**What and why**
- A compact AC servo motor with a holding brake and an absolute encoder, for builders of packaging and handling machines.
- We sell it beside our drives, under our name, and have it made under contract. An axis must keep its place through a power cut and restart without homing.

**Targets**
- 10,000 a year; works cost up to €240.
- 0.7 Nm continuous at 8,000 rpm, 2.5 Nm peak.
- Holds 0.8 Nm with the power off.
- Shaft end carries 370 N radially at its middle at 1,000 rpm, 190 N at 8,000 rpm, plus a fifth of that axially. Bearing life 20,000 h.
- Mass up to 1.8 kg.
- Behind the mounting face: 150 mm for the body, 170 mm with the motor's connectors turned to the rear.
- Height up to 110 mm with the cables plugged in.

**What it must fit**
- Machine: 55 mm square flange, pilot 40 j6 and 2 mm high, four M4 screws on a 63 mm circle; plain shaft end 9 k6 × 20.
- Drive: up to 480 V three-phase, 1.5 A continuous, 6 A peak; brake output 24 V ±10 %, 0.5 A; thermistor input.
- Feedback: absolute over 4,096 turns, 128 sine/cosine periods a turn, 7 to 12 V.
- Our M23 × 1 cables, 8-pole power and 12-pole signal, which must not be interchangeable. The fitter sets each by hand to leave rearward, forward or to its own side.

**Environment**
- Air up to 40 °C, splashing water, dust. Housing IP65, shaft exit IP54. Insulation class F to IEC 60034.

**Maker**
- A motor maker with winding, machining, grinding and assembly, and regular suppliers for castings, mouldings, pressings, profiles, powder-metal parts, rubber, springs, electronics and catalogue items.

The designer's answer:

## What the machine asks of the shaft end

Continuous power is 0.7 Nm × 838 rad/s = 586 W. The harder mechanical case is the belt: 370 N, 10 mm in front of the mounting face. With bearing centres 9.5 and 102.5 mm behind that face, the front bearing carries 370 × 112.5/93 = 448 N and the rear one 78 N.

A 6201 in front (6.8 kN dynamic rating) lasts (6,800/448)³ million turns, or 58,000 h at 1,000 rpm. At 190 N and 8,000 rpm it lasts 54,000 h. It also takes the axial load, between shoulders and circlips. If that load pulls outward at 8,000 rpm, the wave spring's 30 N adds to its 38 N. The equivalent load is then 0.56 × 230 + 2 × 68 = 265 N and the life (6,800/265)³ million turns, or about 35,000 h. A 6001 (5.1 kN) is 4 mm smaller and would shorten the body by 2 mm, but it would last only about 15,000 h there. A 6000 floats at the rear against a wave spring.

The 9 mm shaft end sees 370 N × 12 mm / 71.6 mm³ = 62 MPa at its step. Tripled for a sharp corner it is 186 MPa; tempered 42CrMo4 stands about 400 MPa reversed.

## Fitting iron, brake and encoder into 150 mm

| Choice | Taken | Rejected | Why it loses |
|---|---|---|---|
| Stator stack | 44 mm | 22 mm | twice the current for the same torque, so four times the heat per length of wire |
| | | 66 mm | body grows from 135.5 to 157.5 mm |
| Brake position | between stator and rear bearing | beside the encoder | lining dust can reach the encoder |
| Brake principle | springs close, coil opens | permanent magnet closes | releases only within a current window; ±10 % voltage and a hot coil's 1.5 times resistance spread the current by 1.8 |
| Stator shell | extruded | cast with one end | 1° of draft over 92 mm takes 1.6 mm; the corner wall is 1.5 mm |
| End housings | die-cast | milled from bar | most of a 55 × 55 × 32.5 mm block becomes chips, against the €240 aim |
| Connectors | swivelling angled receptacles | straight, upright | 55 mm plus a plug of about 60 mm exceeds 110 mm |

The shells are aluminium. In iron, their estimated 0.28 kg would become 0.8 kg and the motor 2.1 kg.

## Torque from a 23 mm bore

Nine teeth face six poles. Each tooth has one coil of 120 turns, three in series per phase, in star. At 1.2 A the bore carries 9 × 120 × 2 × 1.2 / 72.3 mm = 36 A/mm. With about 0.9 T in the gap and a winding factor of 0.87, that gives about 0.72 Nm. Peak torque needs about 4.8 A, inside the drive's 6 A. Back EMF is estimated at 36 V per 1,000 rpm, so about 290 V at full speed.

Copper loss at 1.2 A is 9 × 2.7 Ω × 1.2² = 35 W cold. The whole winding is therefore potted into the housing, and a triple thermistor sits among the coil ends.

Cogging repeats every 20°. The rotor core is two packs of the same sheet, the second turned over, which steps the magnets by 10°. One die makes both packs. Sheet of 0.5 mm needs 88 pieces in the stack where 0.35 mm needs 126. That saves cost but adds iron heat at 400 Hz.

At 8,000 rpm a 3.2 g magnet pulls outward with 21 N, or 0.11 MPa over its glued face. Glass tape bands the magnets as well and leaves a 0.4 mm running gap.

## Holding with the power off

Four springs of 28.4 N press the armature onto a splined friction disc, and the disc onto a counter plate. Torque is 113.6 N × 0.35 × 2 faces × 16.6 mm = 1.3 Nm. If friction falls to 0.25 it is still 0.94 Nm.

Three spacers set the air gap: 4.85 − 2.5 − 2.2 = 0.15 mm. With each of the three sizes held to ±0.02, it lies between 0.09 and 0.21 mm. The coil has 1,200 turns of 0.2 mm wire and 60 Ω, and takes 9.5 W, or 0.40 A. Hot and at 21.6 V its pull is estimated at about 200 N against the springs' 114 N. At the widest gap the air takes about 200 of its 288 ampere-turns; whether the rest suffices for the iron must be worked out, or the sizes held closer. At 26.4 V it stays below 0.5 A down to about −10 °C. With 1,080 turns, or 54.3 Ω, the pull would be the same and the body 1 mm shorter, but the current would pass 0.5 A below about 13 °C.

## Keeping the stator gripped when hot

The stack is 0.07 mm larger than its H6 bore. In the largest bore it grips up to (0.07 − 0.016)/(50 × 11.6·10⁻⁶) = 93 K above room temperature, about 113 °C. A stack at its low limit lets go at about 53 °C, so the potting also bonds it and keys into a groove of the housing. Peak torque puts 100 N, or 0.07 MPa, on the rear resin ring's bond.

Three long M3 screws pull the end housings onto the shell. Nine equal holes in the yoke, one behind each tooth, keep the phases alike; three of them pass these screws.

## Leads past a turning disc

The phase leads run outside the brake in rim channels, through a silicone grommet in the bearing wall and up the power connector. They leave the resin stiff, so the counter plate's channel is cut deeper than the armature's. Thermistor and encoder leads go up the signal connector. Each bundle is tied on its swivel's axis, so turning the elbow twists the leads and does not pull them. Different keys in the two inserts refuse the wrong plug.

## What the main pieces are made of

| Pieces | Material | Process and what it asks |
|---|---|---|
| Front flange, rear housing | aluminium A380 | die-cast with draft; fits turned |
| Rear cover | aluminium A380 | die-cast with its holes |
| Stator housing | aluminium 6061-T6 | constant section, bored from both ends |
| Stator and rotor sheets | M400-50A | stamped, varnish-bonded |
| End insulators | PBT-GF30 | one mould for both ends |
| Slot liners | PPSU film | channel cut to length |
| Shaft | 42CrMo4 | turned, journals ground |
| Brake body, hub | sintered steel | pocket and spline pressed |
| Armature, counter plate | steel DC01 | stamped, ground flat |
| Friction disc | bakelite brake compound | pressed, faced, broached |
| Brake spacers | stainless 303 | turned, length faced |
| Tie screws | 23MnB4 | headed, rolled, hardened |
| Encoder torque support | stainless 301 | stamped with flexure slits |
| O-rings, gasket | FKM | the rear housing may reach 110 °C |

Encoder, connector shells, inserts, contacts, bearings, magnets and brake coil are bought.

## Closing it up, and opening it again

1. Bond the stack, add insulators, pins and liners, wind, shrink the housing on and pot.
2. Build and balance the rotor and press on the brake hub.
3. With 24 V on, slide the brake over the hub by hand, with the spline in view. Add the rear bearing and housing.
4. Stand the shaft on an anvil through the rear housing's open bore and lower the stator over the rotor. Press the front bearing and flange on together, so the force bypasses brake and rear bearing. Fit the tie screws.
5. Fit encoder, connectors and contacts, then cover and front disc.

Four cover screws open the way to the encoder. A potted stator is replaced with its housing.

## Check against the brief

| Target | Verdict |
|---|---|
| 0.7 Nm at 8,000 rpm; 2.5 Nm peak | to be tested; the continuous estimate has almost no margin; first work out the heat of hot copper (about 50 W), iron and brake coil; if too high, take 0.35 mm sheet |
| Hold 0.8 Nm | met: 0.94 Nm at friction 0.25 |
| Brake output 0.5 A | met with the coil at −10 °C or warmer: at 20 °C 0.40 A, or 0.44 A at 26.4 V; missed at 26.4 V with the coil below about −12 °C, so the buyer must name the coldest start; colder takes more turns; release when hot and at the widest air gap to be tested |
| Shaft loads, 20,000 h | met: 54,000 h calculated at 8,000 rpm with the axial load pushing inward, about 35,000 h with it pulling outward; grease life, which halves about every 15 K above 70 °C, to be worked out for a high-temperature grease and tested |
| Mass 1.8 kg | met: 1.6 kg |
| Length 150 / 170 mm | met: 135.5 / 155 mm |
| Height 110 mm | met: 97.3 mm |
| Flange, pilot, shaft end | met: 55 mm, 4.8 mm holes on 63 mm; 40 j6 × 2 mm; 9 k6 × 20 mm |
| Supply up to 480 V, thermistor input | insulation and the estimated 290 V back EMF to be tested; thermistor met by a triple PTC |
| Absolute feedback | met by the bought encoder: 4,096 turns, 128 periods, 7 to 12 V |
| M23 cables, direction, no swapping | directions met: 120° each way from outward; an elbow has its whole swing only while the other points outward; the keys differ, but must be matched to the buyer's cables |
| IP65 / IP54 | to be tested; the shaft exit has a narrow gap and no lip seal; if it leaks, fit a 6201 with contact seals |
| Class F, 40 °C air | to be tested, above all the encoder's temperature, whose limit must clear the rear housing's 110 °C |
| €240, 10,000 a year | not costed, which must be done before tooling; served by cast ends, shared insulator mould, one rotor sheet and 0.5 mm sheet |

Weak spots still open:
- The braked shaft rocks about 0.7°, from 0.04 mm of play per spline flank and 0.1 mm in the armature's notches. Ask the buyer if the axis may; if not, the spline must fit closer.
- The short body leaves only 0.35 mm between resin and counter plate. Pour height and stack length need tolerances that keep it.
- The square connector block covers the line of the two upper mounting screws, so they need an angled key in the 92 mm behind the flange. The buyer has yet to agree.

design.py (build123d, millimetres) builds the pieces and their assembly, and ends with product, the parts list, where each made piece names the folder of its shop programs. Its other words: bodies: what moves as one, the first standing still; joins: how the copies of a body hold; joints: a tree, each at 0 in the pose drawn; after: joints that move first; holds_by: the pair that keeps a setting, or hand, or load; flexible: thin and springy; stops: copies that meet at the end of a range; springs: their two ends; cables: drawn only; order: each copy with the way it comes from, and how far; show: about six seconds of the product at work; stands: false if it is held, hung or bolted down; mounted: what a wall, door or bench holds; in_place: wound, tied or threaded where it sits; yearly: how many are made in a year; spec: the ratings, loads, sizes and flows of such a product; drives: what moves each axis; tools: tool points with their payload; tolerances: datums, sizes and fits that matter, by piece. Part 1 of 2:

FILE: design.py
"""AC servo motor with a 55 mm flange: six poles, nine teeth, holding brake, multiturn encoder, two swivelling M23 elbows."""

from math import cos, radians, sin, sqrt, tan

from build123d import *


# A name in _Y is a station along the shaft, behind the mounting face.
# Pieces on the shaft's axis have z pointing rearward and y upward; their angles are as seen from the rear.

# ---- Body
FRAME = 55
HALF = FRAME / 2
LENGTH = 135.5
FLANK_SLOPE, RIDGE_R, LOBE_R = 10, 25, 1.2
HOLLOW_R = 5  # the corners are hollowed round the mounting screws
BLOCK_R = 1
SEAM_Y = 101
STOCK = 0.4  # on cast faces that are machined
OUT_DRAFT, IN_DRAFT, CAST_R = 1.8, 3, 0.55

# ---- Front flange: pilot 40 j6 and bolt circle 63, to IEC 60072
FLANGE_T, FLANGE_R = 9, 5
PILOT_D, PILOT_BORE, PILOT_H = 40, 34, 2
PILOT_FIT = [-0.005, 0.011]  # j6
MOUNT_PCD, MOUNT_D = 63, 4.8
MOUNT_XY = MOUNT_PCD / 2 * cos(radians(45))
LEAD = 0.3  # lead-in chamfers
FRONT_BEARING = (12, 18.2, 32, 10)  # 6201: bore, inner ring, outside, width
FRONT_BEARING_Y = 4.5
FRONT_SEAT_END = FRONT_BEARING_Y + FRONT_BEARING[3]
FLANGE_END, FLANGE_LIP_D = 15.4, 27.5
FLANGE_POCKET = (18.5, 22.3, 5)  # inner radius, outer radius, floor
BORE_CLIP = (33.7, 1.3, 1.2)  # DIN 472 32: groove, its width, ring
DISC_T, DISC_GAP, DISC_COLLAR = 0.8, 0.7, (0.8, 1.6)  # collar round the shaft: wall and length
DISC_TABS, DISC_TAB, DISC_BARB = 3, (0.65, 12), (0.2, 1.85)  # tab: thickness and arc; barb: height and place
DISC_GROOVE = (32.7, 1.7, 2.7)  # bottom, from, to

# ---- Stator housing, spigots and tie screws
HOUSING_BORE, HOUSING_STEP, EXTRUDED_BORE = 50, 49.2, 48.6
FRONT_SEAT_L = 7.5
SPIGOT_D = HOUSING_BORE - 0.03
SPIGOT_RING = (48, 1)  # O-ring
SPIGOT_GROOVE = (48.4, 1.4, 1)  # bottom, width, distance from the shoulder
TIE_R, TIE_ANGLES, TIE_HOLE, TIE_L = 21.8, (30, 150, 270), 3.3, 101  # M3
TIE_THREAD, TIE_DRILL, TIE_SEAT = 10.5, 11.4, 6
TIE_SHANK, TIE_ROLLED, TIE_HEAD, TIE_SOCKET = 2.68, 14, (5.5, 3), (2.5, 1.7)  # head and socket to ISO 4762
DOWEL_ANGLE, DOWEL, DOWEL_DEPTH, DOWEL_HOLE = 70, (3, 12), 7, 3.2  # it clocks the flange to the stator until the tie screws are in
POT_KEY = (51.2, 1.4)  # groove that the resin keys into: bottom and width
BARRIER = (20, 39.6, 0.25)  # film between coil ends and flange
RIB_W = 5.4

# ---- Stator
SHEET, LAYERS = 0.5, 88  # two stacks of 22
STACK = SHEET * LAYERS
STACK_Y = 23
STACK_END = STACK_Y + STACK
STATOR_D, STATOR_BORE = HOUSING_BORE + 0.07, 23  # shrink fit in H6: at this size it grips to 113 C, and the potting bonds it besides
STATOR_FIT = [-0.035, 0.045]
TEETH, FIRST_TOOTH = 9, 30
TOOTH_ANGLES = [FIRST_TOOTH + k * 360 / TEETH for k in range(TEETH)]
HALF_PITCH = 180 / TEETH
TOOTH_W, TOOTH_NECK, SLOT_FLOOR, SLOT_R = 4.1, 12.25, 19.3, 0.5
SLOT_MOUTH, TIP_R = 1.6, 12
PEG_L, PEG_ANGLES = 2, (190, 350)  # the round peg and the diamond peg
PEG_ROOT, PEG_TIP, PEG_DIAMOND, PEG_DRAFT = TIE_HOLE - 0.06, 3, (2.4, 4), 1  # the diamond's diagonals leave two lands of 0.5
CAP_T, CAP_D, CAP_BORE, CAP_NOTCH = 2.5, 48.4, 23.1, 3.1  # end insulator
CAP_WALL, CAP_OUTER, CAP_INNER = 0.9, (8.8, 6.6), (4, 4.6)  # width and height of its coil walls
LINER_T, LINER_L = 0.3, STACK + 2 * CAP_T
COIL_FROM, COIL_TO, COIL_GAP = 12.5, 18.9, 1.2  # the gap is the winding needle's lane
COIL_WIRE, WRAP = 0.37, (1.55, 1.5)  # over the enamel; a coil's end wrapped on its pin: diameter and height
TERMINAL, TERMINAL_FOOT, PLINTH = (0.8, 6.5), 1.5, (2.5, 2)  # pin, its foot above the stack, and its boss
TERMINAL_R, TERMINAL_ANGLE = 21.2, 14  # to each side of a tooth: pads lie 3 from housing and tie screws
BOARD_Y = STACK_END + CAP_OUTER[1]
BOARD_T, BOARD_D, BOARD_BORE, BOARD_NOTCH = 1, 45.2, 25, 4.2
TERMINAL_HOLE, PHASE_HOLE, PHASE_D = 1, 1.1, 1.3
PHASE_PLACES = [(TERMINAL_R, 79.5), (TERMINAL_R, 67.7), (19.6, FIRST_TOOTH + TERMINAL_ANGLE)]  # U, V, W: radius and angle
PTC_ANGLES, PTC_BEAD, PTC_Z = (50, 90, 130), (2.5, 15.5, 19), 2.5  # sleeved bead: diameter, from and to what radius; above the insulator
PTC_SLEEVE, PTC_LINK_R, PTC_TAIL = 1.8, 23.7, 128  # the sleeve that links them, and the angle where it leaves
POT_GAP = 0.35  # between barrier and resin, so that the flange seats on the housing alone
POT_Y, POT_END = FLANGE_END + BARRIER[2] + POT_GAP, BOARD_Y + BOARD_T + 1.2

# ---- Rotor: shaft end 9 k6 x 20
SHAFT_D, SHAFT_L, SHAFT_CHAMFER = 9, 20, 0.5
JOURNAL_Y, COLLAR_D = 2, 16.5
CORE_SEAT, CORE_BORE = 13, 12.95  # knurled seat
CORE_AF, NIB_H = 16.6, 0.6
CORE_KEY, KEYWAY = (1.95, 0.4), (2, 0.45)  # width and depth
POLES, ROWS, MAGNET_W, MAGNET_D, MAGNET_CROWN = 6, 2, 8.7, 21.8, 8  # the crown's radius widens the gap toward the pole's edges
MAGNET_L = 21.7  # shorter than its pack, whose length varies by half a sheet
SKEW = 10  # between the rows: half a period of cogging
BAND_T, BAND_BORE = 0.2, 20.6
BALANCE_D, BALANCE_T = 22, 2
HUB_SEAT = 12  # knurled
REAR_BEARING = (10, 15.1, 26, 8)  # 6000
REAR_BEARING_Y = 98.5
REAR_SEAT_END = REAR_BEARING_Y + REAR_BEARING[3]
SHAFT_END = 110.4
GROUND_OVER = 0.005  # over the nominal size: k6 on the shaft end, k5 in both bearings
END_JOURNAL, FRONT_JOURNAL, REAR_JOURNAL = [nominal + GROUND_OVER for nominal in (SHAFT_D, FRONT_BEARING[0], REAR_BEARING[0])]
END_FIT, FRONT_FIT, REAR_FIT = [-0.004, 0.005], [-0.004, 0.004], [-0.004, 0.002]  # the limits of those fits
CLIP_T, CLIP_W, FRONT_CLIP_D, REAR_CLIP_D = 1, 1.1, 11.5, 9.6  # DIN 471 12 and 10
TAPER_D, TAPER, TAPER_L = 6.5, 1 / 3, 7  # the encoder's 1:3 cone
SHAFT_THREAD, SHAFT_DRILL = 12.5, 14  # M3

# ---- Spring-applied brake
BRAKE_D, BRAKE_L, BRAKE_BORE, BRAKE_END = 49, 14, 13, 97
BRAKE_Y = BRAKE_END - BRAKE_L
CHANNELS, CHANNEL_R = ((24, 82), (122, 156), (264, 276)), 20  # ways for tie screws and leads: angles and floor
COUNTER_CHANNELS, COUNTER_CHANNEL_R = ((CHANNELS[0][0], 85), *CHANNELS[1:]), 18.3  # roomier, where the phase leads stand stiff out of the resin
BRAKE_NOSE = (REAR_BEARING[2] - 0.06, 0.9)
BRAKE_POCKET = (23, 35.4, 10.7)  # inside, outside, depth
AIR_GAP, ARMATURE_T, LINING_T, COUNTER_T, PLATE_BORE = 0.15, 2.5, 2.2, 2, 27
GAP_BAND = 0.02  # each way, on spacer, lining and armature, which set the air gap
ARMATURE_Y = BRAKE_Y - AIR_GAP - ARMATURE_T
LINING_Y = ARMATURE_Y - LINING_T
COUNTER_Y = LINING_Y - COUNTER_T
LINING, LINING_RELIEF, LINING_BOSS = (30, 36.4), 0.3, (25, 1.8)  # the rubbing ring, the web's step below it, the splined boss
SPLINES, SPLINE_TIP, SPLINE_ROOT, SPLINE_W, SPLINE_PLAY, SPLINE_LEAD = 12, 21.6, 18.8, 2.6, 0.04, 0.5
HUB_Y, HUB_L = 74.7, 5
BRAKE_R = 21  # circle of spacers, springs and fixing screws
SPACER_ANGLES, SPACER_D, SPACER_BORE, SPACER_NOTCH = (96, 216, 336), 3.8, 2.2, 3.9
SPACER_L = BRAKE_Y - LINING_Y
SPACER_THREAD, SPACER_DRILL, SUNK_HEAD = 3.8, 4.5, 4.5  # M2
SPRING_ANGLES = [a + side for side in (0, 180) for a in (12, 112)]  # two opposite pairs
SPRING_D, SPRING_WIRE, SPRING_COILS, SPRING_FREE = 4.6, 0.85, 8, 12.9  # 28.4 N each as fitted
SPRING_POCKET = (4.9, 10.5)
SPRING_L = SPRING_POCKET[1] + AIR_GAP
FIX_ANGLES, FIX_HOLE, FIX_THREAD, FIX_DRILL = (90, 210, 330), 2.9, 4.3, 5.1  # M2.5
BRAKE_LEAD = (40, 3.5, 3.4)  # angle, depth behind the pole face, hole
BRAKE_SLOT = 2.5  # it opens that hole to the pole face, so that the coil goes in with its leads on
SLEEVE_BORE, SLEEVE_L = 2.6, 2.3

# ---- Rear housing and cover
COVER_T, COVER_WALL, COVER_SEAT = 6, 1.6, 2.8  # wall and screw seat
COVER_Y = LENGTH - COVER_T
GASKET_T, GASKET_FITTED, GASKET_HOLE = 1, 0.8, 3.1
COVER_RIM, GASKET_PLAY, GASKET_TONGUE = 0.9, 0.2, 10.4  # the rim lands on the housing and sets the squeeze
REAR_L = COVER_Y - SEAM_Y
REAR_DRAFT, ROOM_DRAFT = 0.9, 1.5
REAR_INSET = (REAR_L + STOCK) * tan(radians(REAR_DRAFT))
REAR_WALL, FLOOR, ROOM_KNEE = 3.1, 2.5, 12
BOSS_W, BOSS_REACH = 6.6, 25.8
ROOM, GASKET_ROOM, COVER_ROOM = (REAR_WALL, 3.1, 25.4), (REAR_WALL, 4.7, 23.8), (3.8, 4.5, 23.2)  # wall, boss, bottom
SPIGOT_L = SEAM_Y - BRAKE_END
REAR_POCKET = (15.3, 22.5, -0.6)  # inner radius, outer radius, floor
SHIM_T, WAVE_H, WAVE_T, WAVE_SIZE = 0.3, 1.1, 0.25, (21.4, 25.6)
REAR_LIP = REAR_SEAT_END + SHIM_T + WAVE_H - SEAM_Y
REAR_HUB_D, REAR_HUB_END, REAR_LIP_D = 29.8, 7.9, 21
WINDOW_R, WINDOW_W, WINDOW_ARC, WINDOW_ANGLES = 20.1, 4, 12, (56, 124)  # ways for the leads
GROMMET_T, GROMMET_GRIP = 0.6, 0.1
POST_X, POST_THREAD, POST_DRILL = 20.9, 5.6, 6.5  # M2.5
EARTH_R, EARTH_ANGLE, EARTH_TOP, EARTH_FACE = 18.4, 312, 5.3, 6.5  # M3 in a bare spot face
COVER_SCREWS = [(x * side, y) for x, y in ((22.6, 18.6), (12.4, -20.8)) for side in (1, -1)]  # M3
COVER_HOLE, COVER_BORE, COVER_THREAD, COVER_DRILL = 3.4, 5.8, 6.1, 7.2
ROOF_RIB = (4.2, 21.2)  # width, underside
LUG_SIZE, LUG_AT, LUG_PLAY = (4.6, 2.2, 1.9), 9, 0.15  # the cover's locating lugs

# ---- Encoder
SUPPORT_Y, SUPPORT_T, SUPPORT_BORE, SUPPORT_R = 110.9, 0.3, 14, 14.3
SUPPORT_PAD, SUPPORT_HOLE, SUPPORT_SLOT = (4.5, 5.4), 2.7, 0.6
BLADE_W, BLADE_L, BLADE_SLIT, BLADE_ROOT = 0.5, 7, 1, 1.3
POST_TOP = SUPPORT_Y - SEAM_Y
ENCODER_Y = SUPPORT_Y + SUPPORT_T
ENCODER_D, ENCODER_L, ENCODER_PAD, ENCODER_SHAFT = 36, 22, 0.5, 8
ENCODER_SCREW_Y = 129.4
CODE_DISC = (22, 1, 6.5)  # diameter, thickness, place
PLUG_ANGLE, PLUG_Y, PLUG_SIZE, PLUG_FROM, PLUG_PITCH = 126, 115.9, (5, 4, 6.4), 14.5, 1.25

# ---- Connectors: bought angled receptacles M23 x 1, 8 poles on the left and 12 on the right
SWIVEL_X, SWIVEL_Y = 15.5, 113
SWIVEL_POSE, SWIVEL_SWING = 20, 120  # turned to the left; swing to each side of outward
FOOT_W, FOOT_T, FOOT_R, FOOT_EDGE, NECK_D, NECK_TOP = 24, 6.7, 2, 0.4, 23, 10
FOOT_PITCH, FOOT_HOLE = 19.8, 2.3
FOOT_THREAD, FOOT_DRILL = 4.1, 4.8  # M2
PAD_HOLE, PAD_DEPTH, FOOT_PILOT, FOOT_WAY = 18, 12.8, (17.85, 1), (16, 13.8)
FOOT_RING, FOOT_GROOVE = (19, 1.2), (18.8, 22.2, 0.95)  # face O-ring
SWIVEL_D, SWIVEL_TOP, SWIVEL_FLOOR, SWIVEL_ROOM = 20, 16.6, 16.9, 18.6
TAB_W, TAB_R, STOP_R, STOP_TOP = 6, 6.9, 9, 19.6  # swivel stop
ELBOW_R, ELBOW_BACK, ELBOW_HEEL, ELBOW_BLEND = 14, 24, 4.5, 0.4
CHEEKS, CHEEK_KNEE = (26, 24.4), 14  # width at the front, and from the knee to the barrel
ELBOW_UNDER, CROWN, CROWN_R, CROWN_RISE = 10.4, 40, 13.1, 3.5
BARREL_Z, THREAD_D, BARREL_L, NOSE_D, NOSE_L = 28, 23, 16.5, 21.7, 4.5
BARREL_BORE, ELBOW_ROOM, ROOM_END = 18, 17, 10
INSERT_DEPTH, INSERT_T, INSERT_L, INSERT_WALL = 12.5, 9, 25.5, 1.3
INSERT_NOSE = (2, 1.4, 1.5)  # it clocks the insert in the elbow
KEY_H, POWER_KEYS, SIGNAL_KEYS = 1.3, [(2.2, 270)], [(1.5, 270), (1.5, 150)]  # width and angle: each socket refuses the other's plug
BIG_PIN, SMALL_PIN, PIN_L, PIN_SUNK = 2, 1, 10, 1.5
PIN_CRIMP, EARTH_LEAD = 0.7, 1.5  # added to a pin's diameter; the earth pin meets first
BUNDLE_BORE, BUNDLE_Z, STRAP = 4.4, 5, (1, 2.5)  # cable tie


def polar(radius, angle):
    return radius * cos(radians(angle)), radius * sin(radians(angle))


def turn(point, angle):
    x, y = point[:2]
    return (x * cos(radians(angle)) - y * sin(radians(angle)), x * sin(radians(angle)) + y * cos(radians(angle)), *point[2:])


PHASE_PINS, EARTH_PIN = [(-5.2, 1.8), (0, -0.6), (5.2, 1.8)], (0, 5.2)
BRAKE_PINS = [polar(5.7, a) for a in (218, 250, 290, 322)]
SIGNAL_PINS = [polar(5.6, 290 + 40 * k) for k in range(9)] + [polar(2.1, 270 + 120 * k) for k in range(3)]
POWER_LAYOUT = [(BIG_PIN, [*PHASE_PINS, EARTH_PIN]), (SMALL_PIN, BRAKE_PINS)]
SIGNAL_LAYOUT = [(SMALL_PIN, SIGNAL_PINS)]
FOOT_SCREWS = [(x * FOOT_PITCH / 2, y * FOOT_PITCH / 2) for x in (-1, 1) for y in (-1, 1)]
MOUNT_HOLES = [(x * MOUNT_XY, y * MOUNT_XY) for x in (-1, 1) for y in (-1, 1)]
TIES = [polar(TIE_R, a) for a in TIE_ANGLES]
DOWEL_AT = polar(TIE_R, DOWEL_ANGLE)
FIXINGS = [polar(BRAKE_R, a) for a in FIX_ANGLES]
SPACERS = [polar(BRAKE_R, a) for a in SPACER_ANGLES]
SPRINGS = [polar(BRAKE_R, a) for a in SPRING_ANGLES]
YOKE_HOLES = [polar(TIE_R, a) for a in TOOTH_ANGLES]  # one behind every tooth, so that the three phases are alike
ROUND_PEG, DIAMOND_PEG = [polar(TIE_R, a) for a in PEG_ANGLES]
TERMINALS = [polar(TERMINAL_R, a + side * TERMINAL_ANGLE) for a in TOOTH_ANGLES for side in (1, -1)]  # start and end of each coil
PHASE_PADS = [polar(*place) for place in PHASE_PLACES]
POSTS = [(-POST_X, 0), (POST_X, 0)]
SUPPORT_SCREWS = [(0, -SUPPORT_R), (0, SUPPORT_R)]
EARTH = polar(EARTH_R, EARTH_ANGLE)
PADS = [(side * SWIVEL_X, SWIVEL_Y - SEAM_Y) for side in (-1, 1)]
PAD_SCREWS = [(x + u, z + v) for x, z in PADS for u, v in FOOT_SCREWS]
UP = (Align.CENTER, Align.CENTER, Align.MIN)
DOWN = (Align.CENTER, Align.CENTER, Align.MAX)
FLIP = Rot(0, 180, 0)


# ---- Sketches that several pieces share

def outline_of(points, plane=Plane.XY):
    """A polygon whose corners are (x, y) or (x, y, radius)."""
    with BuildSketch(plane) as sketch:
        Polygon(*[p[:2] for p in points], align=None)
        for radius in {p[2] for p in points if len(p) > 2}:
            corners = [Vector(p[:2]) for p in points if p[2:] == (radius,)]
            fillet([v for v in sketch.vertices() if any((Vector(v) - c).length < 1e-4 for c in corners)], radius)
    return sketch.sketch


def half_section(points):
    """(radius, z) points, to revolve about z."""
    return outline_of(points, Plane.XZ)


def body_points(inset=0, top=None):
    """Four roofed flanks and four hollowed corners; with top, the upper half is the square connector block."""
    apex = HALF + (RIDGE_R / cos(radians(FLANK_SLOPE)) - RIDGE_R) - inset / cos(radians(FLANK_SLOPE))
    wall = MOUNT_XY - HOLLOW_R - inset
    edge = apex - wall * tan(radians(FLANK_SLOPE))
    lobe, hollow = max(LOBE_R - inset, 0.8), HOLLOW_R + inset
    if edge - wall > hollow + lobe:
        corner = [(edge, wall, lobe), (wall, wall, hollow), (wall, edge, lobe)]
    else:
        corner = [(edge, wall, lobe), (wall, wall, edge - wall - lobe - 0.05), (wall, edge, lobe)]
    quarter = [(apex, 0, RIDGE_R - inset), *corner]
    if top is None:
        return [turn(p, a) for a in (0, 90, 180, 270) for p in quarter]
    side = HALF - inset
    knee = (side - apex) / tan(radians(FLANK_SLOPE))
    lower = [turn(p, a) for a in (180, 270) for p in quarter][1:]
    return [(side, knee, RIDGE_R - inset), (side, top, BLOCK_R), (-side, top, BLOCK_R), (-side, knee, RIDGE_R - inset), *lower]


def room_points(wall, boss, bottom, ribs=False):
    """The encoder chamber: it follows the body, less the bosses of the cover screws and the ribs for the foot screws."""
    side, roof = HALF - REAR_INSET - wall, HALF - wall
    (ux, uy), _, (lx, ly), _ = COVER_SCREWS
    flank = side - ROOM_KNEE * tan(radians(FLANK_SLOPE))
    right = [(BOSS_W / 2, -bottom, 2), (lx - boss, 1.2 - bottom, 1.5), (lx - boss, ly + boss, boss - 1.2), (lx + boss - 0.5, ly + boss, 2),
             (flank, -ROOM_KNEE, 3), (side, 0, 10), (side, uy - boss, 1.3), (ux - boss, uy - boss, boss - 1), (ux - boss, roof, 1.3)]
    if ribs:
        middle, (width, under) = SWIVEL_X - FOOT_PITCH / 2, ROOF_RIB
        right += [(middle + width / 2, roof, 1.3), (middle + width / 2, under, 1.5), (middle - width / 2, under, 1.5), (middle - width / 2, roof, 1.3)]
    return right + [(-x, y, r) for x, y, r in right[::-1]]


def drafted(sketch, height, angle, radius=0):
    """A level sketch drawn up or down by height, narrowing by the draft angle, with its far edge rounded."""
    with BuildPart() as prisms:
        for face in sketch.faces():
            prism = extrude(face, amount=abs(height), dir=(0, 0, height), mode=Mode.PRIVATE).solid()
            walls = [wall for wall in prism.faces() if abs(wall.normal_at().Z) < 0.5]
            prism = prism.draft(walls, Plane(face.center(), z_dir=(0, 0, height)), angle)
            add(prism.fillet(radius, prism.edges().group_by(Axis.Z)[-1 if height > 0 else 0]) if radius else prism)
    return prisms.part


def pockets(inner, outer, ribs, z):
    """A ring parted into kidneys by radial ribs."""
    with BuildSketch(Plane.XY.offset(z)) as sketch:
        Circle(outer)
        Circle(inner, mode=Mode.SUBTRACT)
        for angle in ribs:
            Rectangle(FRAME, RIB_W, rotation=angle, align=(Align.MIN, Align.CENTER), mode=Mode.SUBTRACT)
        fillet(sketch.vertices(), 1.5)
    return sketch.sketch


def drilled(diameter, depth, core, bottom):
    """A blind hole down from z = 0: a thread or bore, then the drill's length and point."""
    point = core / 2 * tan(radians(20))
    step = [(diameter / 2, -depth), (core / 2, -depth)] if core < diameter else []
    with BuildPart() as hole:
        revolve(half_section([(0, 0), (diameter / 2, 0), *step, (core / 2, -bottom), (0, -bottom - point)]), Axis.Z)
    return hole.part


def ring(bore, outside, height):
    with BuildPart() as part:
        with BuildSketch():
            Circle(outside / 2)
            Circle(bore / 2, mode=Mode.SUBTRACT)
        extrude(amount=height)
    return part.part


def spigot_groove(shoulder, way):
    bottom, width, land = SPIGOT_GROOVE
    return [(SPIGOT_D / 2, shoulder + way * land), (bottom / 2, shoulder + way * land),
            (bottom / 2, shoulder + way * (land + width)), (SPIGOT_D / 2, shoulder + way * (land + width))]


# ---- Housings

FLANGE_FRONT = [(PILOT_D / 2 - LEAD, -PILOT_H), (PILOT_D / 2, LEAD - PILOT_H), (PILOT_D / 2, 0), (FRAME * 0.7, 0)]
FLANGE_BACK = [(SPIGOT_D / 2 - LEAD, FLANGE_END), (SPIGOT_D / 2, FLANGE_END - 2 * LEAD), (SPIGOT_D / 2, FLANGE_T), (FRAME * 0.7, FLANGE_T)]
FLANGE_BORE = [(PILOT_BORE / 2 + LEAD, -PILOT_H), (PILOT_BORE / 2, LEAD - PILOT_H), (PILOT_BORE / 2, 0), (FRONT_BEARING[2] / 2 + LEAD, 0),
               (FRONT_BEARING[2] / 2, LEAD), (FRONT_BEARING[2] / 2, FRONT_SEAT_END), (FLANGE_LIP_D / 2, FRONT_SEAT_END), (FLANGE_LIP_D / 2, FLANGE_END)]


def flange_cores():
    """What the rear half of the die leaves hollow in the flange."""
    inner, outer, floor = FLANGE_POCKET
    return drafted(pockets(inner, outer, (*TIE_ANGLES, DOWEL_ANGLE), FLANGE_END + STOCK), floor - FLANGE_END - STOCK, IN_DRAFT, CAST_R)


def flange_bore_core():
    top, seat = FLANGE_END + STOCK, FRONT_BEARING[2] / 2 - STOCK
    with BuildPart() as core:
        revolve(half_section([(0, -PILOT_H - STOCK), (PILOT_BORE / 2 - STOCK, -PILOT_H - STOCK), (PILOT_BORE / 2 - 1.6 * STOCK, -STOCK, CAST_R), (seat, -STOCK),
                              (seat - 0.5, FRONT_SEAT_END - STOCK, CAST_R), (FLANGE_LIP_D / 2 - STOCK, FRONT_SEAT_END - STOCK),
                              (FLANGE_LIP_D / 2 - 1.6 * STOCK, top), (0, top)]), Axis.Z)
    return core.part


def flange_casting():
    top, back = FLANGE_END + STOCK, FLANGE_T + STOCK
    with BuildPart() as casting:
        with BuildSketch(Plane.YX.offset(-back)):
            RectangleRounded(FRAME, FRAME, FLANGE_R)
        extrude(amount=back + STOCK, taper=OUT_DRAFT)
        revolve(half_section([(0, -PILOT_H - STOCK), (PILOT_D / 2 + STOCK, -PILOT_H - STOCK), (PILOT_D / 2 + 1.5 * STOCK, -STOCK),
                              (SPIGOT_D / 2 + 1.6 * STOCK, back), (SPIGOT_D / 2 + STOCK, top), (0, top)]), Axis.Z)
        add([flange_bore_core(), flange_cores()], mode=Mode.SUBTRACT)
        with Locations(*[(x, y, -STOCK) for x, y in MOUNT_HOLES]):
            Cone(MOUNT_D / 2 - 0.2, MOUNT_D / 2 - 0.7, back + STOCK, align=UP, mode=Mode.SUBTRACT)
    return casting.part


def make_front_flange():
    groove, width, _ = BORE_CLIP
    with BuildPart() as flange:
        add(flange_casting())
        revolve(half_section([*FLANGE_FRONT, *FLANGE_BACK[::-1], *FLANGE_BORE[::-1]]), Axis.Z, mode=Mode.INTERSECT)
        revolve(half_section(spigot_groove(FLANGE_T, 1)), Axis.Z, mode=Mode.SUBTRACT)
        with Locations((0, 0, FRONT_BEARING_Y)):
            Cylinder(groove / 2, width, align=DOWN, mode=Mode.SUBTRACT)
        with Locations((0, 0, DISC_GROOVE[1])):
            Cylinder(DISC_GROOVE[0] / 2, DISC_GROOVE[2] - DISC_GROOVE[1], align=UP, mode=Mode.SUBTRACT)
        with Locations(*MOUNT_HOLES):
            Hole(MOUNT_D / 2)
        with Locations(*[(x, y, FLANGE_END) for x, y in TIES]):
            add(drilled(3, TIE_THREAD, 2.5, TIE_DRILL), mode=Mode.SUBTRACT)
        with Locations((*DOWEL_AT, FLANGE_END)):
            add(drilled(DOWEL[0], DOWEL_DEPTH, DOWEL[0] - 0.2, DOWEL_DEPTH + 1), mode=Mode.SUBTRACT)
    return flange.part


HOUSING_L = SEAM_Y - FLANGE_T
HOUSING_FRONT = [(HOUSING_BORE / 2 + LEAD, 0), (HOUSING_BORE / 2, 2 * LEAD), (HOUSING_BORE / 2, FRONT_SEAT_L), (HOUSING_STEP / 2, FRONT_SEAT_L)]
HOUSING_REAR = [(HOUSING_BORE / 2 + LEAD, HOUSING_L), (HOUSING_BORE / 2, HOUSING_L - 2 * LEAD), (HOUSING_BORE / 2, STACK_Y - FLANGE_T), (HOUSING_STEP / 2, STACK_Y - FLANGE_T)]


def make_stator_housing():
    with BuildPart() as housing:
        extrude(outline_of(body_points()), amount=HOUSING_L)
        revolve(half_section([(0, 0), *HOUSING_FRONT, *HOUSING_REAR[::-1], (0, HOUSING_L)]), Axis.Z, mode=Mode.SUBTRACT)
        with Locations((0, 0, STACK_END - FLANGE_T)):
            Cylinder(POT_KEY[0] / 2, POT_KEY[1], align=UP, mode=Mode.SUBTRACT)
    return housing.part


REAR_FRONT = [(SPIGOT_D / 2 - LEAD, -SPIGOT_L), (SPIGOT_D / 2, 2 * LEAD - SPIGOT_L), (SPIGOT_D / 2, 0), (FRAME * 0.73, 0)]
REAR_BORE = [(REAR_BEARING[2] / 2 + LEAD, -SPIGOT_L), (REAR_BEARING[2] / 2, LEAD - SPIGOT_L), (REAR_BEARING[2] / 2, REAR_LIP), (REAR_LIP_D / 2, REAR_LIP), (REAR_LIP_D / 2, REAR_HUB_END)]


def rear_bore_core():
    seat, lip = REAR_BEARING[2] / 2 - STOCK, REAR_LIP_D / 2 - STOCK
    with BuildPart() as core:
        revolve(half_section([(0, -SPIGOT_L - STOCK), (seat, -SPIGOT_L - STOCK), (seat - 0.5, REAR_LIP - STOCK), (lip, REAR_LIP - STOCK), (lip - 0.2, REAR_HUB_END), (0, REAR_HUB_END)]), Axis.Z)
    return core.part


def window(width, z=0):
    """A way for leads, bent round the shaft and centred on x."""
    with BuildSketch(Plane.XY.offset(z)) as sketch:
        with BuildLine(mode=Mode.PRIVATE) as path:
            CenterArc((0, 0), WINDOW_R, -WINDOW_ARC / 2, WINDOW_ARC)
        SlotArc(path.wire(), width)
    return sketch.sketch


def rear_windows():
    way = drafted(window(WINDOW_W, FLOOR), REAR_POCKET[2] - FLOOR, IN_DRAFT)
    with BuildPart() as windows:
        with Locations(*[Rot(0, 0, angle) for angle in WINDOW_ANGLES]):
            add(way)
    return windows.part


def grommet_way():
    return drafted(window(WINDOW_W - 2 * GROMMET_T + 0.2, GROMMET_T), REAR_POCKET[2] - FLOOR - GROMMET_T, IN_DRAFT)


def make_lead_grommet():
    with BuildPart() as grommet:
        extrude(window(WINDOW_W + 2 * GROMMET_T), amount=GROMMET_T)
        add(drafted(window(WINDOW_W + GROMMET_GRIP), REAR_POCKET[2] - FLOOR, IN_DRAFT))
        add(grommet_way(), mode=Mode.SUBTRACT)
    return grommet.part


def rear_housing_casting():
    inner, outer, floor = REAR_POCKET
    with BuildPart() as casting:
        extrude(outline_of(body_points(top=HALF + STOCK + REAR_INSET), Plane.XY.offset(-STOCK)), amount=REAR_L + 2 * STOCK, taper=REAR_DRAFT)
        add(drafted(outline_of(room_points(*ROOM, ribs=True), Plane.XY.offset(REAR_L + STOCK)), FLOOR - REAR_L - STOCK, ROOM_DRAFT, CAST_R), mode=Mode.SUBTRACT)
        with Locations((0, 0, -STOCK)):
            Cone(SPIGOT_D / 2 + STOCK, SPIGOT_D / 2 + 1.5 * STOCK, SPIGOT_L, align=DOWN)
        add(drafted(pockets(inner, outer, TIE_ANGLES + FIX_ANGLES, -SPIGOT_L - STOCK), SPIGOT_L + STOCK + floor, IN_DRAFT + 2, CAST_R), mode=Mode.SUBTRACT)
        with BuildSketch(Plane.XY.offset(FLOOR)):
            Circle(REAR_HUB_D / 2 + 0.25)
        extrude(amount=REAR_HUB_END - FLOOR, taper=IN_DRAFT)
        for radius, angles, top in ((POST_X, (0, 180), POST_TOP), (EARTH_R, [EARTH_ANGLE], EARTH_TOP + STOCK), (TIE_R, TIE_ANGLES, TIE_SEAT)):
            boss = [(BOSS_REACH, -BOSS_W / 2), (BOSS_REACH, BOSS_W / 2), (radius - BOSS_W / 2, BOSS_W / 2, 3), (radius - BOSS_W / 2, -BOSS_W / 2, 3)]
            for angle in angles:
                add(drafted(outline_of([turn(p, angle) for p in boss], Plane.XY.offset(FLOOR)), top - FLOOR, IN_DRAFT))
        add([rear_bore_core(), rear_windows()], mode=Mode.SUBTRACT)
    return casting.part


def make_rear_housing():
    pad = Plane((0, HALF, 0), x_dir=(-1, 0, 0), z_dir=(0, 1, 0))
    with BuildPart() as housing:
        add(rear_housing_casting())
        revolve(half_section([*REAR_FRONT, (REAR_FRONT[-1][0], REAR_L), (REAR_LIP_D / 2, REAR_L), *REAR_BORE[-2::-1]]), Axis.Z, mode=Mode.INTERSECT)
        revolve(half_section(spigot_groove(0, -1)), Axis.Z, mode=Mode.SUBTRACT)
        split(bisect_by=pad, keep=Keep.BOTTOM)
        with Locations(*[(x, y, POST_TOP) for x, y in POSTS]):
            add(drilled(2.5, POST_THREAD, 2.05, POST_DRILL), mode=Mode.SUBTRACT)
        with Locations((*EARTH, EARTH_TOP)):
            Cylinder(EARTH_FACE / 2, 2 * STOCK, align=UP, mode=Mode.SUBTRACT)
            Cylinder(1.5, EARTH_TOP + SPIGOT_L, align=DOWN, mode=Mode.SUBTRACT)
        for places, hole, top in ((TIES, TIE_HOLE, TIE_SEAT), (FIXINGS, FIX_HOLE, FLOOR)):
            with Locations(*[(x, y, top) for x, y in places]):
                Cylinder(hole / 2, top + SPIGOT_L, align=DOWN, mode=Mode.SUBTRACT)
        with Locations(*[(x, y, REAR_L) for x, y in COVER_SCREWS]):
            add(drilled(3, COVER_THREAD, 2.5, COVER_DRILL), mode=Mode.SUBTRACT)
        with Locations(pad):
            with Locations(*PADS):
                Cylinder(PAD_HOLE / 2, PAD_DEPTH, align=DOWN, mode=Mode.SUBTRACT)
                Cone(PAD_HOLE / 2, PAD_HOLE / 2 + LEAD, LEAD, align=DOWN, mode=Mode.SUBTRACT)
            with Locations(*PAD_SCREWS):
                add(drilled(2, FOOT_THREAD, 1.6, FOOT_DRILL), mode=Mode.SUBTRACT)
    return housing.part


def gasket_points(play, beyond=0):
    """The outline inside the cover's rim; along the thin bottom wall it runs out to the edge."""
    inset = COVER_RIM + play
    inner, outer = body_points(REAR_INSET + inset, HALF - inset), body_points(REAR_INSET - beyond, HALF)
    k, x = min(range(len(inner)), key=lambda i: inner[i][1]), GASKET_TONGUE - play
    upper, lower = [points[k][1] + x * tan(radians(FLANK_SLOPE)) for points in (inner, outer)]
    return [*inner[:k], (-x, upper), (-x, lower), outer[k], (x, lower), (x, upper), *inner[k + 1:]]


def gasket_recess():
    with BuildPart() as recess:
        extrude(outline_of(gasket_points(0, COVER_RIM)), amount=GASKET_FITTED)
    return recess.part


def cover_hollow():
    return drafted(outline_of(room_points(*COVER_ROOM)), COVER_T - COVER_WALL, IN_DRAFT + 2, CAST_R)


def make_rear_cover():
    width, depth, height = LUG_SIZE
    side, roof = HALF - REAR_INSET - REAR_WALL - LUG_PLAY, HALF - REAR_WALL - LUG_PLAY
    with BuildPart() as cover:
        extrude(outline_of(body_points(REAR_INSET, HALF)), amount=COVER_T, taper=OUT_DRAFT)
        fillet(cover.edges().group_by(Axis.Z)[-1], 0.5)
        add([cover_hollow(), gasket_recess()], mode=Mode.SUBTRACT)
        with BuildSketch(Plane.XY.offset(COVER_T - COVER_WALL), mode=Mode.PRIVATE) as lugs:
            with Locations((side - depth / 2, LUG_AT), (depth / 2 - side, LUG_AT)):
                RectangleRounded(depth + 0.4, width, 0.8)
            with Locations((0, roof - depth / 2)):
                RectangleRounded(width, depth + 0.4, 0.8)
        add(drafted(lugs.sketch, COVER_WALL - COVER_T - height, IN_DRAFT))
        with Locations(*COVER_SCREWS):
            Cone(COVER_HOLE / 2, COVER_HOLE / 2 + 0.25, COVER_SEAT, align=UP, mode=Mode.SUBTRACT)
            with Locations((0, 0, COVER_SEAT)):
                Cone(COVER_BORE / 2, COVER_BORE / 2 + 0.25, COVER_T - COVER_SEAT, align=UP, mode=Mode.SUBTRACT)
    return cover.part


GASKET_OUTSIDE, GASKET_INSIDE = gasket_points(GASKET_PLAY), room_points(*GASKET_ROOM)


def make_cover_gasket():
    with BuildPart() as gasket:
        with BuildSketch():
            add(outline_of(GASKET_OUTSIDE))
            add(outline_of(GASKET_INSIDE), mode=Mode.SUBTRACT)
            with Locations(*COVER_SCREWS):
                Circle(GASKET_HOLE / 2, mode=Mode.SUBTRACT)
        extrude(amount=GASKET_T)
    return gasket.part


DISC_SEAT, DISC_BARB_R = FRONT_BEARING[2] / 2 - 0.03, FRONT_BEARING[2] / 2 + DISC_BARB[0]
DISC_RIM = [(DISC_SEAT - 0.1, 0), (DISC_SEAT, DISC_BARB[1])]


def make_front_disc():
    """It closes the bearing bore and leaves a narrow gap round the shaft. Three barbed tabs snap into the flange; three plain ones stop on the circlip."""
    (wall, collar), (thick, arc), barb = DISC_COLLAR, DISC_TAB, DISC_BARB[1]
    bore, inner, tip, stop = (SHAFT_D + DISC_GAP) / 2, DISC_SEAT - thick, barb + 1, FRONT_BEARING_Y - BORE_CLIP[2]
    barbed = [*DISC_RIM, (DISC_BARB_R, barb), (DISC_BARB_R, barb + 0.15), (DISC_SEAT - 0.1, tip), (inner, tip), (inner - 0.1, 0)]
    plain = [*DISC_RIM, (DISC_SEAT - 0.15, stop), (inner - 0.3, stop), (inner - 0.4, 0)]
    with BuildPart() as disc:
        revolve(half_section([(bore, 0), *DISC_RIM, (bore, barb)]), Axis.Z)
        with Locations((0, 0, DISC_T)):
            add(ring(2 * (bore + wall), PILOT_BORE, barb), mode=Mode.SUBTRACT)
        split(bisect_by=Plane.XY.offset(collar), keep=Keep.BOTTOM)
        for section, first in ((plain, 90), (barbed, 270)):
            tab = revolve(half_section(section), Axis.Z, revolution_arc=arc, mode=Mode.PRIVATE)
            with PolarLocations(0, DISC_TABS, first - arc / 2):
                add(tab)
    return disc.part


TIE_TOP = [(TIE_SHANK / 2, -LEAD), (TIE_SHANK / 2 + LEAD / 2, 0), (TIE_HEAD[0] / 2, 0), (TIE_HEAD[0] / 2, TIE_HEAD[1] - LEAD), (TIE_HEAD[0] / 2 - LEAD, TIE_HEAD[1]), (0, TIE_HEAD[1])]


def make_tie_screw():
    """M3, class 10.9; the plain shank is the thread's rolling blank."""
    key, depth = TIE_SOCKET
    with BuildPart() as screw:
        revolve(half_section([(0, -TIE_L), (1.5, -TIE_L), (1.5, TIE_ROLLED - TIE_L), (TIE_SHANK / 2, TIE_ROLLED - TIE_L), *TIE_TOP]), Axis.Z)
        with BuildSketch(Plane.XY.offset(TIE_HEAD[1])):
            RegularPolygon(key / 2, 6, major_radius=False)
        extrude(amount=-depth, mode=Mode.SUBTRACT)
    return screw.part


# ---- Stator

def slot_points():
    """A slot that points along x, with its mouth running on into the bore."""
    side = [(STATOR_BORE / 2 - 1, -SLOT_MOUTH / 2), (TIP_R, -SLOT_MOUTH / 2), *[turn((x, TOOTH_W / 2, SLOT_R), -HALF_PITCH) for x in (TOOTH_NECK, SLOT_FLOOR)]]
    return [*side, (SLOT_FLOOR / cos(radians(HALF_PITCH)), 0, SLOT_R), *[(p[0], -p[1], *p[2:]) for p in side[::-1]]]


def slotted(outside, bore, slot):
    with BuildSketch() as sketch:
        Circle(outside / 2)
        Circle(bore / 2, mode=Mode.SUBTRACT)
        with PolarLocations(0, TEETH, FIRST_TOOTH + HALF_PITCH):
            add(outline_of(slot), mode=Mode.SUBTRACT)
    return sketch.sketch


def notches(angles, width):
    """From the tie screws' circle out through the rim."""
    with BuildSketch() as sketch:
        for angle in angles:
            with Locations(polar(TIE_R + 2, angle)):
                SlotCenterToCenter(4, width, rotation=angle)
    return sketch.sketch


def make_stator_lamination():
    with BuildPart() as lamination:
        extrude(slotted(STATOR_D, STATOR_BORE, slot_points()), amount=SHEET)
        with Locations(*YOKE_HOLES):
            Hole(TIE_HOLE / 2)
    return lamination.part


def insulator_peg(relieved=False):
    """The round peg locates; the relieved one only clocks, and has room along the line between the two."""
    wide, tall = PEG_DIAMOND
    with BuildPart() as peg:
        Cone(PEG_TIP / 2, PEG_ROOT / 2, PEG_L, align=DOWN)
        if relieved:
            add(drafted(outline_of([(wide / 2, 0), (0, tall / 2), (-wide / 2, 0), (0, -tall / 2)]), -PEG_L, PEG_DRAFT), mode=Mode.INTERSECT)
    return peg.part


def make_end_insulator():
    """It covers the stack's end, walls the coil ends in and carries the terminal pins; the slot liners run right through it."""
    x, y = turn((CAP_BORE / 2 - 1, TOOTH_W / 2), -HALF_PITCH)
    with BuildPart() as cap:
        with BuildSketch():
            add(slotted(CAP_D, CAP_BORE, [(x, y), *slot_points()[3:-3], (x, -y)]))
            add(notches((*TIE_ANGLES, 180 - DOWEL_ANGLE), CAP_NOTCH), mode=Mode.SUBTRACT)
        extrude(amount=CAP_T)
        for radius, (width, height) in ((SLOT_FLOOR, CAP_OUTER), (CAP_BORE / 2, CAP_INNER)):
            with BuildSketch(Plane.XY.offset(CAP_T)):
                with PolarLocations(radius + CAP_WALL / 2 + 0.02, TEETH, FIRST_TOOTH):
                    RectangleRounded(CAP_WALL, width, 0.3)
            extrude(amount=height - CAP_T, taper=0.6)
        with Locations(*[(x, y, TERMINAL_FOOT) for x, y in TERMINALS]):
            Cylinder(PLINTH[0] / 2, CAP_T + PLINTH[1] - TERMINAL_FOOT, align=UP)
            Cylinder(TERMINAL[0] / 2, TERMINAL[1], align=UP, mode=Mode.SUBTRACT)
        with Locations(ROUND_PEG):
            add(insulator_peg())
        with Locations(DIAMOND_PEG):
            add(insulator_peg(relieved=True))
    return cap.part


def liner_section():
    """Film that lines the slot from one lip of its mouth to the other."""
    with BuildSketch() as sketch:
        add(outline_of(slot_points()[1:-1]))
        offset(amount=-LINER_T, kind=Kind.INTERSECTION, mode=Mode.SUBTRACT)
        Rectangle(2 * (TIP_R + 1), SLOT_MOUTH + 0.1, mode=Mode.SUBTRACT)
    return sketch.sketch


def make_slot_liner():
    with BuildPart() as liner:
        extrude(liner_section(), amount=LINER_L)
    return liner.part


def make_winding_barrier():
    return ring(*BARRIER)


def make_terminal_pin():
    with BuildPart() as pin:
        Cylinder(TERMINAL[0] / 2, TERMINAL[1], align=UP)
    return pin.part

def make_coil():
    """120 turns round one tooth, which points along x; both ends are wrapped on their pins at the rear."""
    inside, wrap_z = TOOTH_W + 2 * LINER_T, LINER_L / 2 + PLINTH[1]
    with BuildPart() as coil:
        for radius in (COIL_FROM, COIL_TO):
            build = radius * tan(radians(HALF_PITCH)) - (COIL_GAP + inside) / 2
            with BuildSketch(Plane.YZ.offset(radius)):
                RectangleRounded(inside + 2 * build, LINER_L + 2 * build, build)
        loft(ruled=True)
        Box(FRAME, inside, LINER_L, mode=Mode.SUBTRACT)
        for x, y in (polar(TERMINAL_R, side * TERMINAL_ANGLE) for side in (1, -1)):
            with Locations(Plane((x, y, wrap_z + COIL_WIRE), z_dir=(-1, 0, 0))):
                Cylinder(COIL_WIRE / 2, x - COIL_TO + COIL_WIRE, align=UP)
            with Locations((x, y, wrap_z)):
                Cylinder(WRAP[0] / 2, WRAP[1], align=UP)
                Cylinder(TERMINAL[0] / 2, WRAP[1], align=UP, mode=Mode.SUBTRACT)
    return coil.part


def board_outline():
    with BuildSketch() as sketch:
        Circle(BOARD_D / 2)
        Circle(BOARD_BORE / 2, mode=Mode.SUBTRACT)
        add(notches(TIE_ANGLES, BOARD_NOTCH), mode=Mode.SUBTRACT)
    return sketch.sketch


def make_connection_board():
    with BuildPart() as board:
        extrude(board_outline(), amount=BOARD_T)
        with Locations(*TERMINALS):
            Hole(TERMINAL_HOLE / 2)
        with Locations(*PHASE_PADS):
            Hole(PHASE_HOLE / 2)
    return board.part


PTC_Y = STACK_END + CAP_T + PTC_Z


def make_thermistor():
    """Three beads in series, each in the valley between two coil ends, so that every phase warms two of them."""
    (bead, inner, outer), first, last = PTC_BEAD, PTC_ANGLES[0] - 3, PTC_ANGLES[-1] + 3
    with BuildPart() as sensor:
        with BuildSketch(Plane.XZ.rotated((0, 0, first))):
            with Locations((PTC_LINK_R, 0)):
                Circle(PTC_SLEEVE / 2)
        revolve(axis=Axis.Z, revolution_arc=last - first)
        with Locations(*[Plane(polar(inner, a), z_dir=polar(1, a)) for a in PTC_ANGLES]):
            Cylinder(bead / 2, outer - inner, align=UP)
            Cylinder(PTC_SLEEVE / 2 - 0.25, PTC_LINK_R - inner, align=UP)
        with Locations(polar(PTC_LINK_R, PTC_TAIL)):
            Cylinder(PTC_SLEEVE / 2 - 0.1, POT_END - PTC_Y, align=UP)
    return sensor.part


CAP_PLACES = [Pos(0, 0, STACK_Y) * FLIP, Pos(0, 0, STACK_END)]
LINER_PLACES = [Location((0, 0, STACK_Y - CAP_T), (0, 0, a + HALF_PITCH)) for a in TOOTH_ANGLES]
COIL_PLACES = [Location((0, 0, STACK_Y + STACK / 2), (0, 0, a)) for a in TOOTH_ANGLES]
TERMINAL_PLACES = [Pos(x, y, STACK_END + TERMINAL_FOOT) for x, y in TERMINALS]


def make_stator_potting():
    """Epoxy, cast under vacuum round a mandrel once the stator is in its housing. It fills the slots, covers coil ends and board,
    closes on the soldered phase leads, bonds the stator to the bore and keys into its groove. Pins of the fixture keep the ways for tie screws and dowel open."""
    bore, key, width = CAP_BORE / 2, POT_KEY[0] / 2, POT_KEY[1]
    with BuildPart() as resin:
        revolve(half_section([(bore, POT_Y), (HOUSING_STEP / 2, POT_Y), (HOUSING_STEP / 2, STACK_END), (key, STACK_END), (key, STACK_END + width),
                              (HOUSING_BORE / 2, STACK_END + width), (HOUSING_BORE / 2, POT_END), (bore, POT_END)]), Axis.Z)
        for section, start, length in ((slotted(STATOR_D, STATOR_BORE, slot_points()), STACK_Y, STACK), (board_outline(), BOARD_Y, BOARD_T)):
            extrude(Pos(0, 0, start) * section, amount=length, mode=Mode.SUBTRACT)
        for part, places in ((make_end_insulator(), CAP_PLACES), (make_slot_liner(), LINER_PLACES), (make_coil(), COIL_PLACES),
                             (make_terminal_pin(), TERMINAL_PLACES), (make_thermistor(), [Pos(0, 0, PTC_Y)])):
            add([place * part for place in places], mode=Mode.SUBTRACT)
        for places, d, start, end in ((TIES, TIE_HOLE, POT_Y, POT_END), (PHASE_PADS, PHASE_D, BOARD_Y + BOARD_T, POT_END),
                                      ([DOWEL_AT], DOWEL_HOLE, POT_Y, FLANGE_END - DOWEL_DEPTH + DOWEL[1] + 0.5)):
            with Locations(*[(x, y, start) for x, y in places]):
                Cylinder(d / 2, end - start, align=UP, mode=Mode.SUBTRACT)
    return resin.part


# ---- Rotor

COLLAR_END = STACK_Y - BALANCE_T
KNURL_END = STACK_END + BALANCE_T
SHAFT_FRONT = [(END_JOURNAL / 2 - SHAFT_CHAMFER, -SHAFT_L), (END_JOURNAL / 2, SHAFT_CHAMFER - SHAFT_L), (END_JOURNAL / 2, JOURNAL_Y), (FRONT_JOURNAL / 2 - LEAD, JOURNAL_Y),
               (FRONT_JOURNAL / 2, JOURNAL_Y + LEAD), (FRONT_JOURNAL / 2, FRONT_SEAT_END), (COLLAR_D / 2, FRONT_SEAT_END)]
SHAFT_REAR = [(REAR_JOURNAL / 2 - LEAD, SHAFT_END), (REAR_JOURNAL / 2, SHAFT_END - LEAD), (REAR_JOURNAL / 2, REAR_BEARING_Y),
              (HUB_SEAT / 2 - 0.1, REAR_BEARING_Y), (HUB_SEAT / 2 - 0.1, HUB_Y + HUB_L + 1), (HUB_SEAT / 2, HUB_Y + HUB_L), (HUB_SEAT / 2, HUB_Y),
              (CORE_SEAT / 2 - 0.1, HUB_Y), (CORE_SEAT / 2 - 0.1, KNURL_END + 1), (CORE_SEAT / 2, KNURL_END), (CORE_SEAT / 2, COLLAR_END), (COLLAR_D / 2, COLLAR_END)]
SHAFT_CONE = [(TAPER_D / 2, SHAFT_END), ((TAPER_D - TAPER * TAPER_L) / 2, SHAFT_END - TAPER_L)]
SHAFT_GROOVES = [(FRONT_CLIP_D, FRONT_BEARING_Y - CLIP_W), (REAR_CLIP_D, REAR_SEAT_END)]


def make_shaft():
    with BuildPart() as shaft:
        revolve(half_section([(0, -SHAFT_L), *SHAFT_FRONT, *SHAFT_REAR[::-1], *SHAFT_CONE, (0, SHAFT_END - TAPER_L)]), Axis.Z)
        for bottom, start in SHAFT_GROOVES:
            with Locations((0, 0, start)):
                add(ring(bottom, COLLAR_D, CLIP_W), mode=Mode.SUBTRACT)
        with Locations((0, 0, SHAFT_END)):
            add(drilled(3, SHAFT_THREAD, 2.5, SHAFT_DRILL), mode=Mode.SUBTRACT)
        with BuildSketch(Plane.YZ.offset(CORE_SEAT / 2 - KEYWAY[1])):
            with Locations((0, (STACK_Y + HUB_Y) / 2)):
                SlotCenterToCenter(HUB_Y - STACK_Y, KEYWAY[0], rotation=90)
        extrude(amount=2 * KEYWAY[1], mode=Mode.SUBTRACT)
    return shaft.part


def core_points():
    """A hexagon with a nib at each corner, which spaces the magnets. It stands half the skew off its key, so a pack that is turned over gives the other half."""
    flat, half = CORE_AF / 2, MAGNET_W / 2 + 0.05
    return [turn(p, SKEW / 2 + k * 360 / POLES) for k in range(POLES) for p in ((flat + NIB_H, -half, 0.25), (flat, -half), (flat, half), (flat + NIB_H, half, 0.25))]


def core_bore():
    width, depth = CORE_KEY
    with BuildSketch() as sketch:
        Circle(CORE_BORE / 2)
        with Locations((CORE_BORE / 2, 0)):
            RectangleRounded(2 * depth, width, 0.1, mode=Mode.SUBTRACT)
    return sketch.sketch


def make_rotor_lamination():
    with BuildPart() as lamination:
        with BuildSketch():
            add(outline_of(core_points()))
            add(core_bore(), mode=Mode.SUBTRACT)
        extrude(amount=SHEET)
    return lamination.part


def make_magnet():
    with BuildPart() as magnet:
        with BuildSketch():
            with Locations((MAGNET_D / 2 - MAGNET_CROWN, 0)):
                Circle(MAGNET_CROWN)
            with Locations((CORE_AF / 2, 0)):
                Rectangle(MAGNET_D, MAGNET_W, align=(Align.MIN, Align.CENTER), mode=Mode.INTERSECT)
        extrude(amount=MAGNET_L)
    return magnet.part


MAGNET_ANGLES = [side * SKEW / 2 + k * 360 / POLES for side in (1, -1) for k in range(POLES)]
MAGNET_PLACES = [Location((0, 0, (k // POLES + 0.5) * STACK / ROWS - MAGNET_L / 2), (0, 0, angle)) for k, angle in enumerate(MAGNET_ANGLES)]


def make_rotor_band():
    """Glass tape, turned round after curing; its resin fills the valleys between the magnets."""
    with BuildPart() as band:
        add(ring(BAND_BORE, MAGNET_D + 2 * BAND_T, STACK))
        with Locations(*MAGNET_PLACES):
            add(make_magnet(), mode=Mode.SUBTRACT)
    return band.part


def make_balancing_plate():
    with BuildPart() as plate:
        add(ring(CORE_BORE, BALANCE_D, BALANCE_T))
        chamfer(plate.edges().filter_by(GeomType.CIRCLE).group_by(Axis.Z)[-1], LEAD)
    return plate.part


# ---- Brake

def spline_points(play=0):
    half, root, tip = SPLINE_W / 2 + play, SPLINE_ROOT / 2 + play, SPLINE_TIP / 2 + play
    foot, top = sqrt(root**2 - half**2), sqrt(tip**2 - half**2)
    return [turn(p, k * 360 / SPLINES) for k in range(SPLINES) for p in ((foot, -half, 0.3), (top, -half, 0.3), (top, half, 0.3), (foot, half, 0.3))]


HUB_BORE, HUB_LEAD = HUB_SEAT - 0.05, LEAD / 2
HUB_NOSE = [(SPLINE_TIP / 2 - SPLINE_LEAD, HUB_L), (SPLINE_TIP / 2 + SPLINE_LEAD, HUB_L - 2 * SPLINE_LEAD)]


def make_brake_hub():
    with BuildPart() as hub:
        extrude(outline_of(spline_points()), amount=HUB_L)
        revolve(half_section([(HUB_BORE / 2 + HUB_LEAD, 0), (HUB_BORE / 2, HUB_LEAD), (HUB_BORE / 2, HUB_L), *HUB_NOSE, (HUB_NOSE[-1][0], 0)]), Axis.Z, mode=Mode.INTERSECT)
    return hub.part


def friction_blank(spare=0):
    """Only the ring at its rim rubs; the boss reaches through the counter plate and opens in a lead-in for the hub."""
    (inner, outer), (boss, reach), bore = LINING, LINING_BOSS, SPLINE_ROOT / 2 - 0.2
    front, back = LINING_RELIEF, LINING_T - LINING_RELIEF
    with BuildPart() as blank:
        revolve(half_section([(SPLINE_TIP / 2 + LEAD, -reach), (boss / 2, -reach), (boss / 2, front, 0.4), (inner / 2, front), (inner / 2, -spare), (outer / 2, -spare),
                              (outer / 2, LINING_T + spare), (inner / 2, LINING_T + spare), (inner / 2, back), (bore, back), (bore, 2 * SPLINE_LEAD - reach)]), Axis.Z)
    return blank.part


def make_friction_disc():
    with BuildPart() as disc:
        add(friction_blank())
        extrude(outline_of(spline_points(SPLINE_PLAY)), amount=LINING_T, both=True, mode=Mode.SUBTRACT)
    return disc.part


def brake_outline(channels=CHANNELS, floor=CHANNEL_R):
    """A disc with channels in its rim for the tie screws and the leads."""
    with BuildSketch() as sketch:
        Circle(BRAKE_D / 2)
        for start, end in channels:
            Polygon((0, 0), polar(FRAME, start), polar(FRAME, end), align=None, mode=Mode.SUBTRACT)
        Circle(floor)
        fillet([v for wall in sketch.edges().filter_by(GeomType.LINE) for v in wall.vertices()], 1.5)
    return sketch.sketch


def make_brake_armature():
    """It covers both poles of the brake body."""
    with BuildPart() as armature:
        with BuildSketch():
            add(brake_outline())
            Circle(BRAKE_BORE / 2, mode=Mode.SUBTRACT)
            with PolarLocations(BRAKE_R + 2, len(SPACERS), SPACER_ANGLES[0]):
                SlotCenterToCenter(4, SPACER_NOTCH, mode=Mode.SUBTRACT)
        extrude(amount=ARMATURE_T)
    return armature.part


def make_counter_plate():
    with BuildPart() as plate:
        extrude(brake_outline(COUNTER_CHANNELS, COUNTER_CHANNEL_R), amount=COUNTER_T)
        Hole(PLATE_BORE / 2)
        with Locations(*[Pos(*place) * FLIP for place in SPACERS]):
            CounterSinkHole(SPACER_BORE / 2, SUNK_HEAD / 2, counter_sink_angle=90)
    return plate.part


BRAKE_TOP = BRAKE_L + BRAKE_NOSE[1]
BRAKE_BACK = [(BRAKE_NOSE[0] / 2 - LEAD, BRAKE_TOP), (BRAKE_NOSE[0] / 2, BRAKE_TOP - LEAD), (BRAKE_NOSE[0] / 2, BRAKE_L), (BRAKE_D / 2, BRAKE_L)]


def make_brake_body():
    angle, depth, hole = BRAKE_LEAD
    with BuildPart() as body:
        extrude(brake_outline(), amount=BRAKE_L)
        revolve(half_section([(0, BRAKE_L), (0, BRAKE_TOP), *BRAKE_BACK[:-1]]), Axis.Z)
        Hole(BRAKE_BORE / 2)
        add(ring(*BRAKE_POCKET), mode=Mode.SUBTRACT)
        with Locations(*SPRINGS):
            Cylinder(SPRING_POCKET[0] / 2, SPRING_POCKET[1], align=UP, mode=Mode.SUBTRACT)
        with Locations(*[Location((x, y, 0), (180, 0, 0)) for x, y in SPACERS]):
            add(drilled(2, SPACER_THREAD, 1.6, SPACER_DRILL), mode=Mode.SUBTRACT)
        with Locations(*[(x, y, BRAKE_L) for x, y in FIXINGS]):
            add(drilled(2.5, FIX_THREAD, 2.05, FIX_DRILL), mode=Mode.SUBTRACT)
        with Locations(Plane((*polar(CHANNEL_R, angle), depth), z_dir=polar(1, angle))):
            Cylinder(hole / 2, CHANNEL_R - BRAKE_POCKET[1] / 2 + 1, align=DOWN, mode=Mode.SUBTRACT)
        with BuildSketch():
            with PolarLocations(CHANNEL_R, 1, angle):
                Rectangle(CHANNEL_R - BRAKE_POCKET[1] / 2 + 1, BRAKE_SLOT, align=(Align.MAX, Align.CENTER))
        extrude(amount=depth, mode=Mode.SUBTRACT)
    return body.part


def make_brake_coil():
    inner, outer, depth = BRAKE_POCKET
    return ring(inner + 0.1, outer - 0.1, depth - 0.4)


def make_lead_sleeve():
    return ring(SLEEVE_BORE, BRAKE_LEAD[2] - 0.04, SLEEVE_L)


def make_brake_spacer():
    return ring(SPACER_BORE, SPACER_D, SPACER_L)


def make_brake_spring():
    return ring(SPRING_D - 2 * SPRING_WIRE, SPRING_D, SPRING_L)


# ---- Encoder

SUPPORT_SIDES = [(POST_X, 0), (SUPPORT_R, 90), (POST_X, 180), (SUPPORT_R, 270)]
BLADE_END = SUPPORT_PAD[1] / 2 + BLADE_L


def both_sides(points, angle):
    return [turn((x, side * y, r), angle) for side in (-1, 1) for x, y, r in points[::-side]]
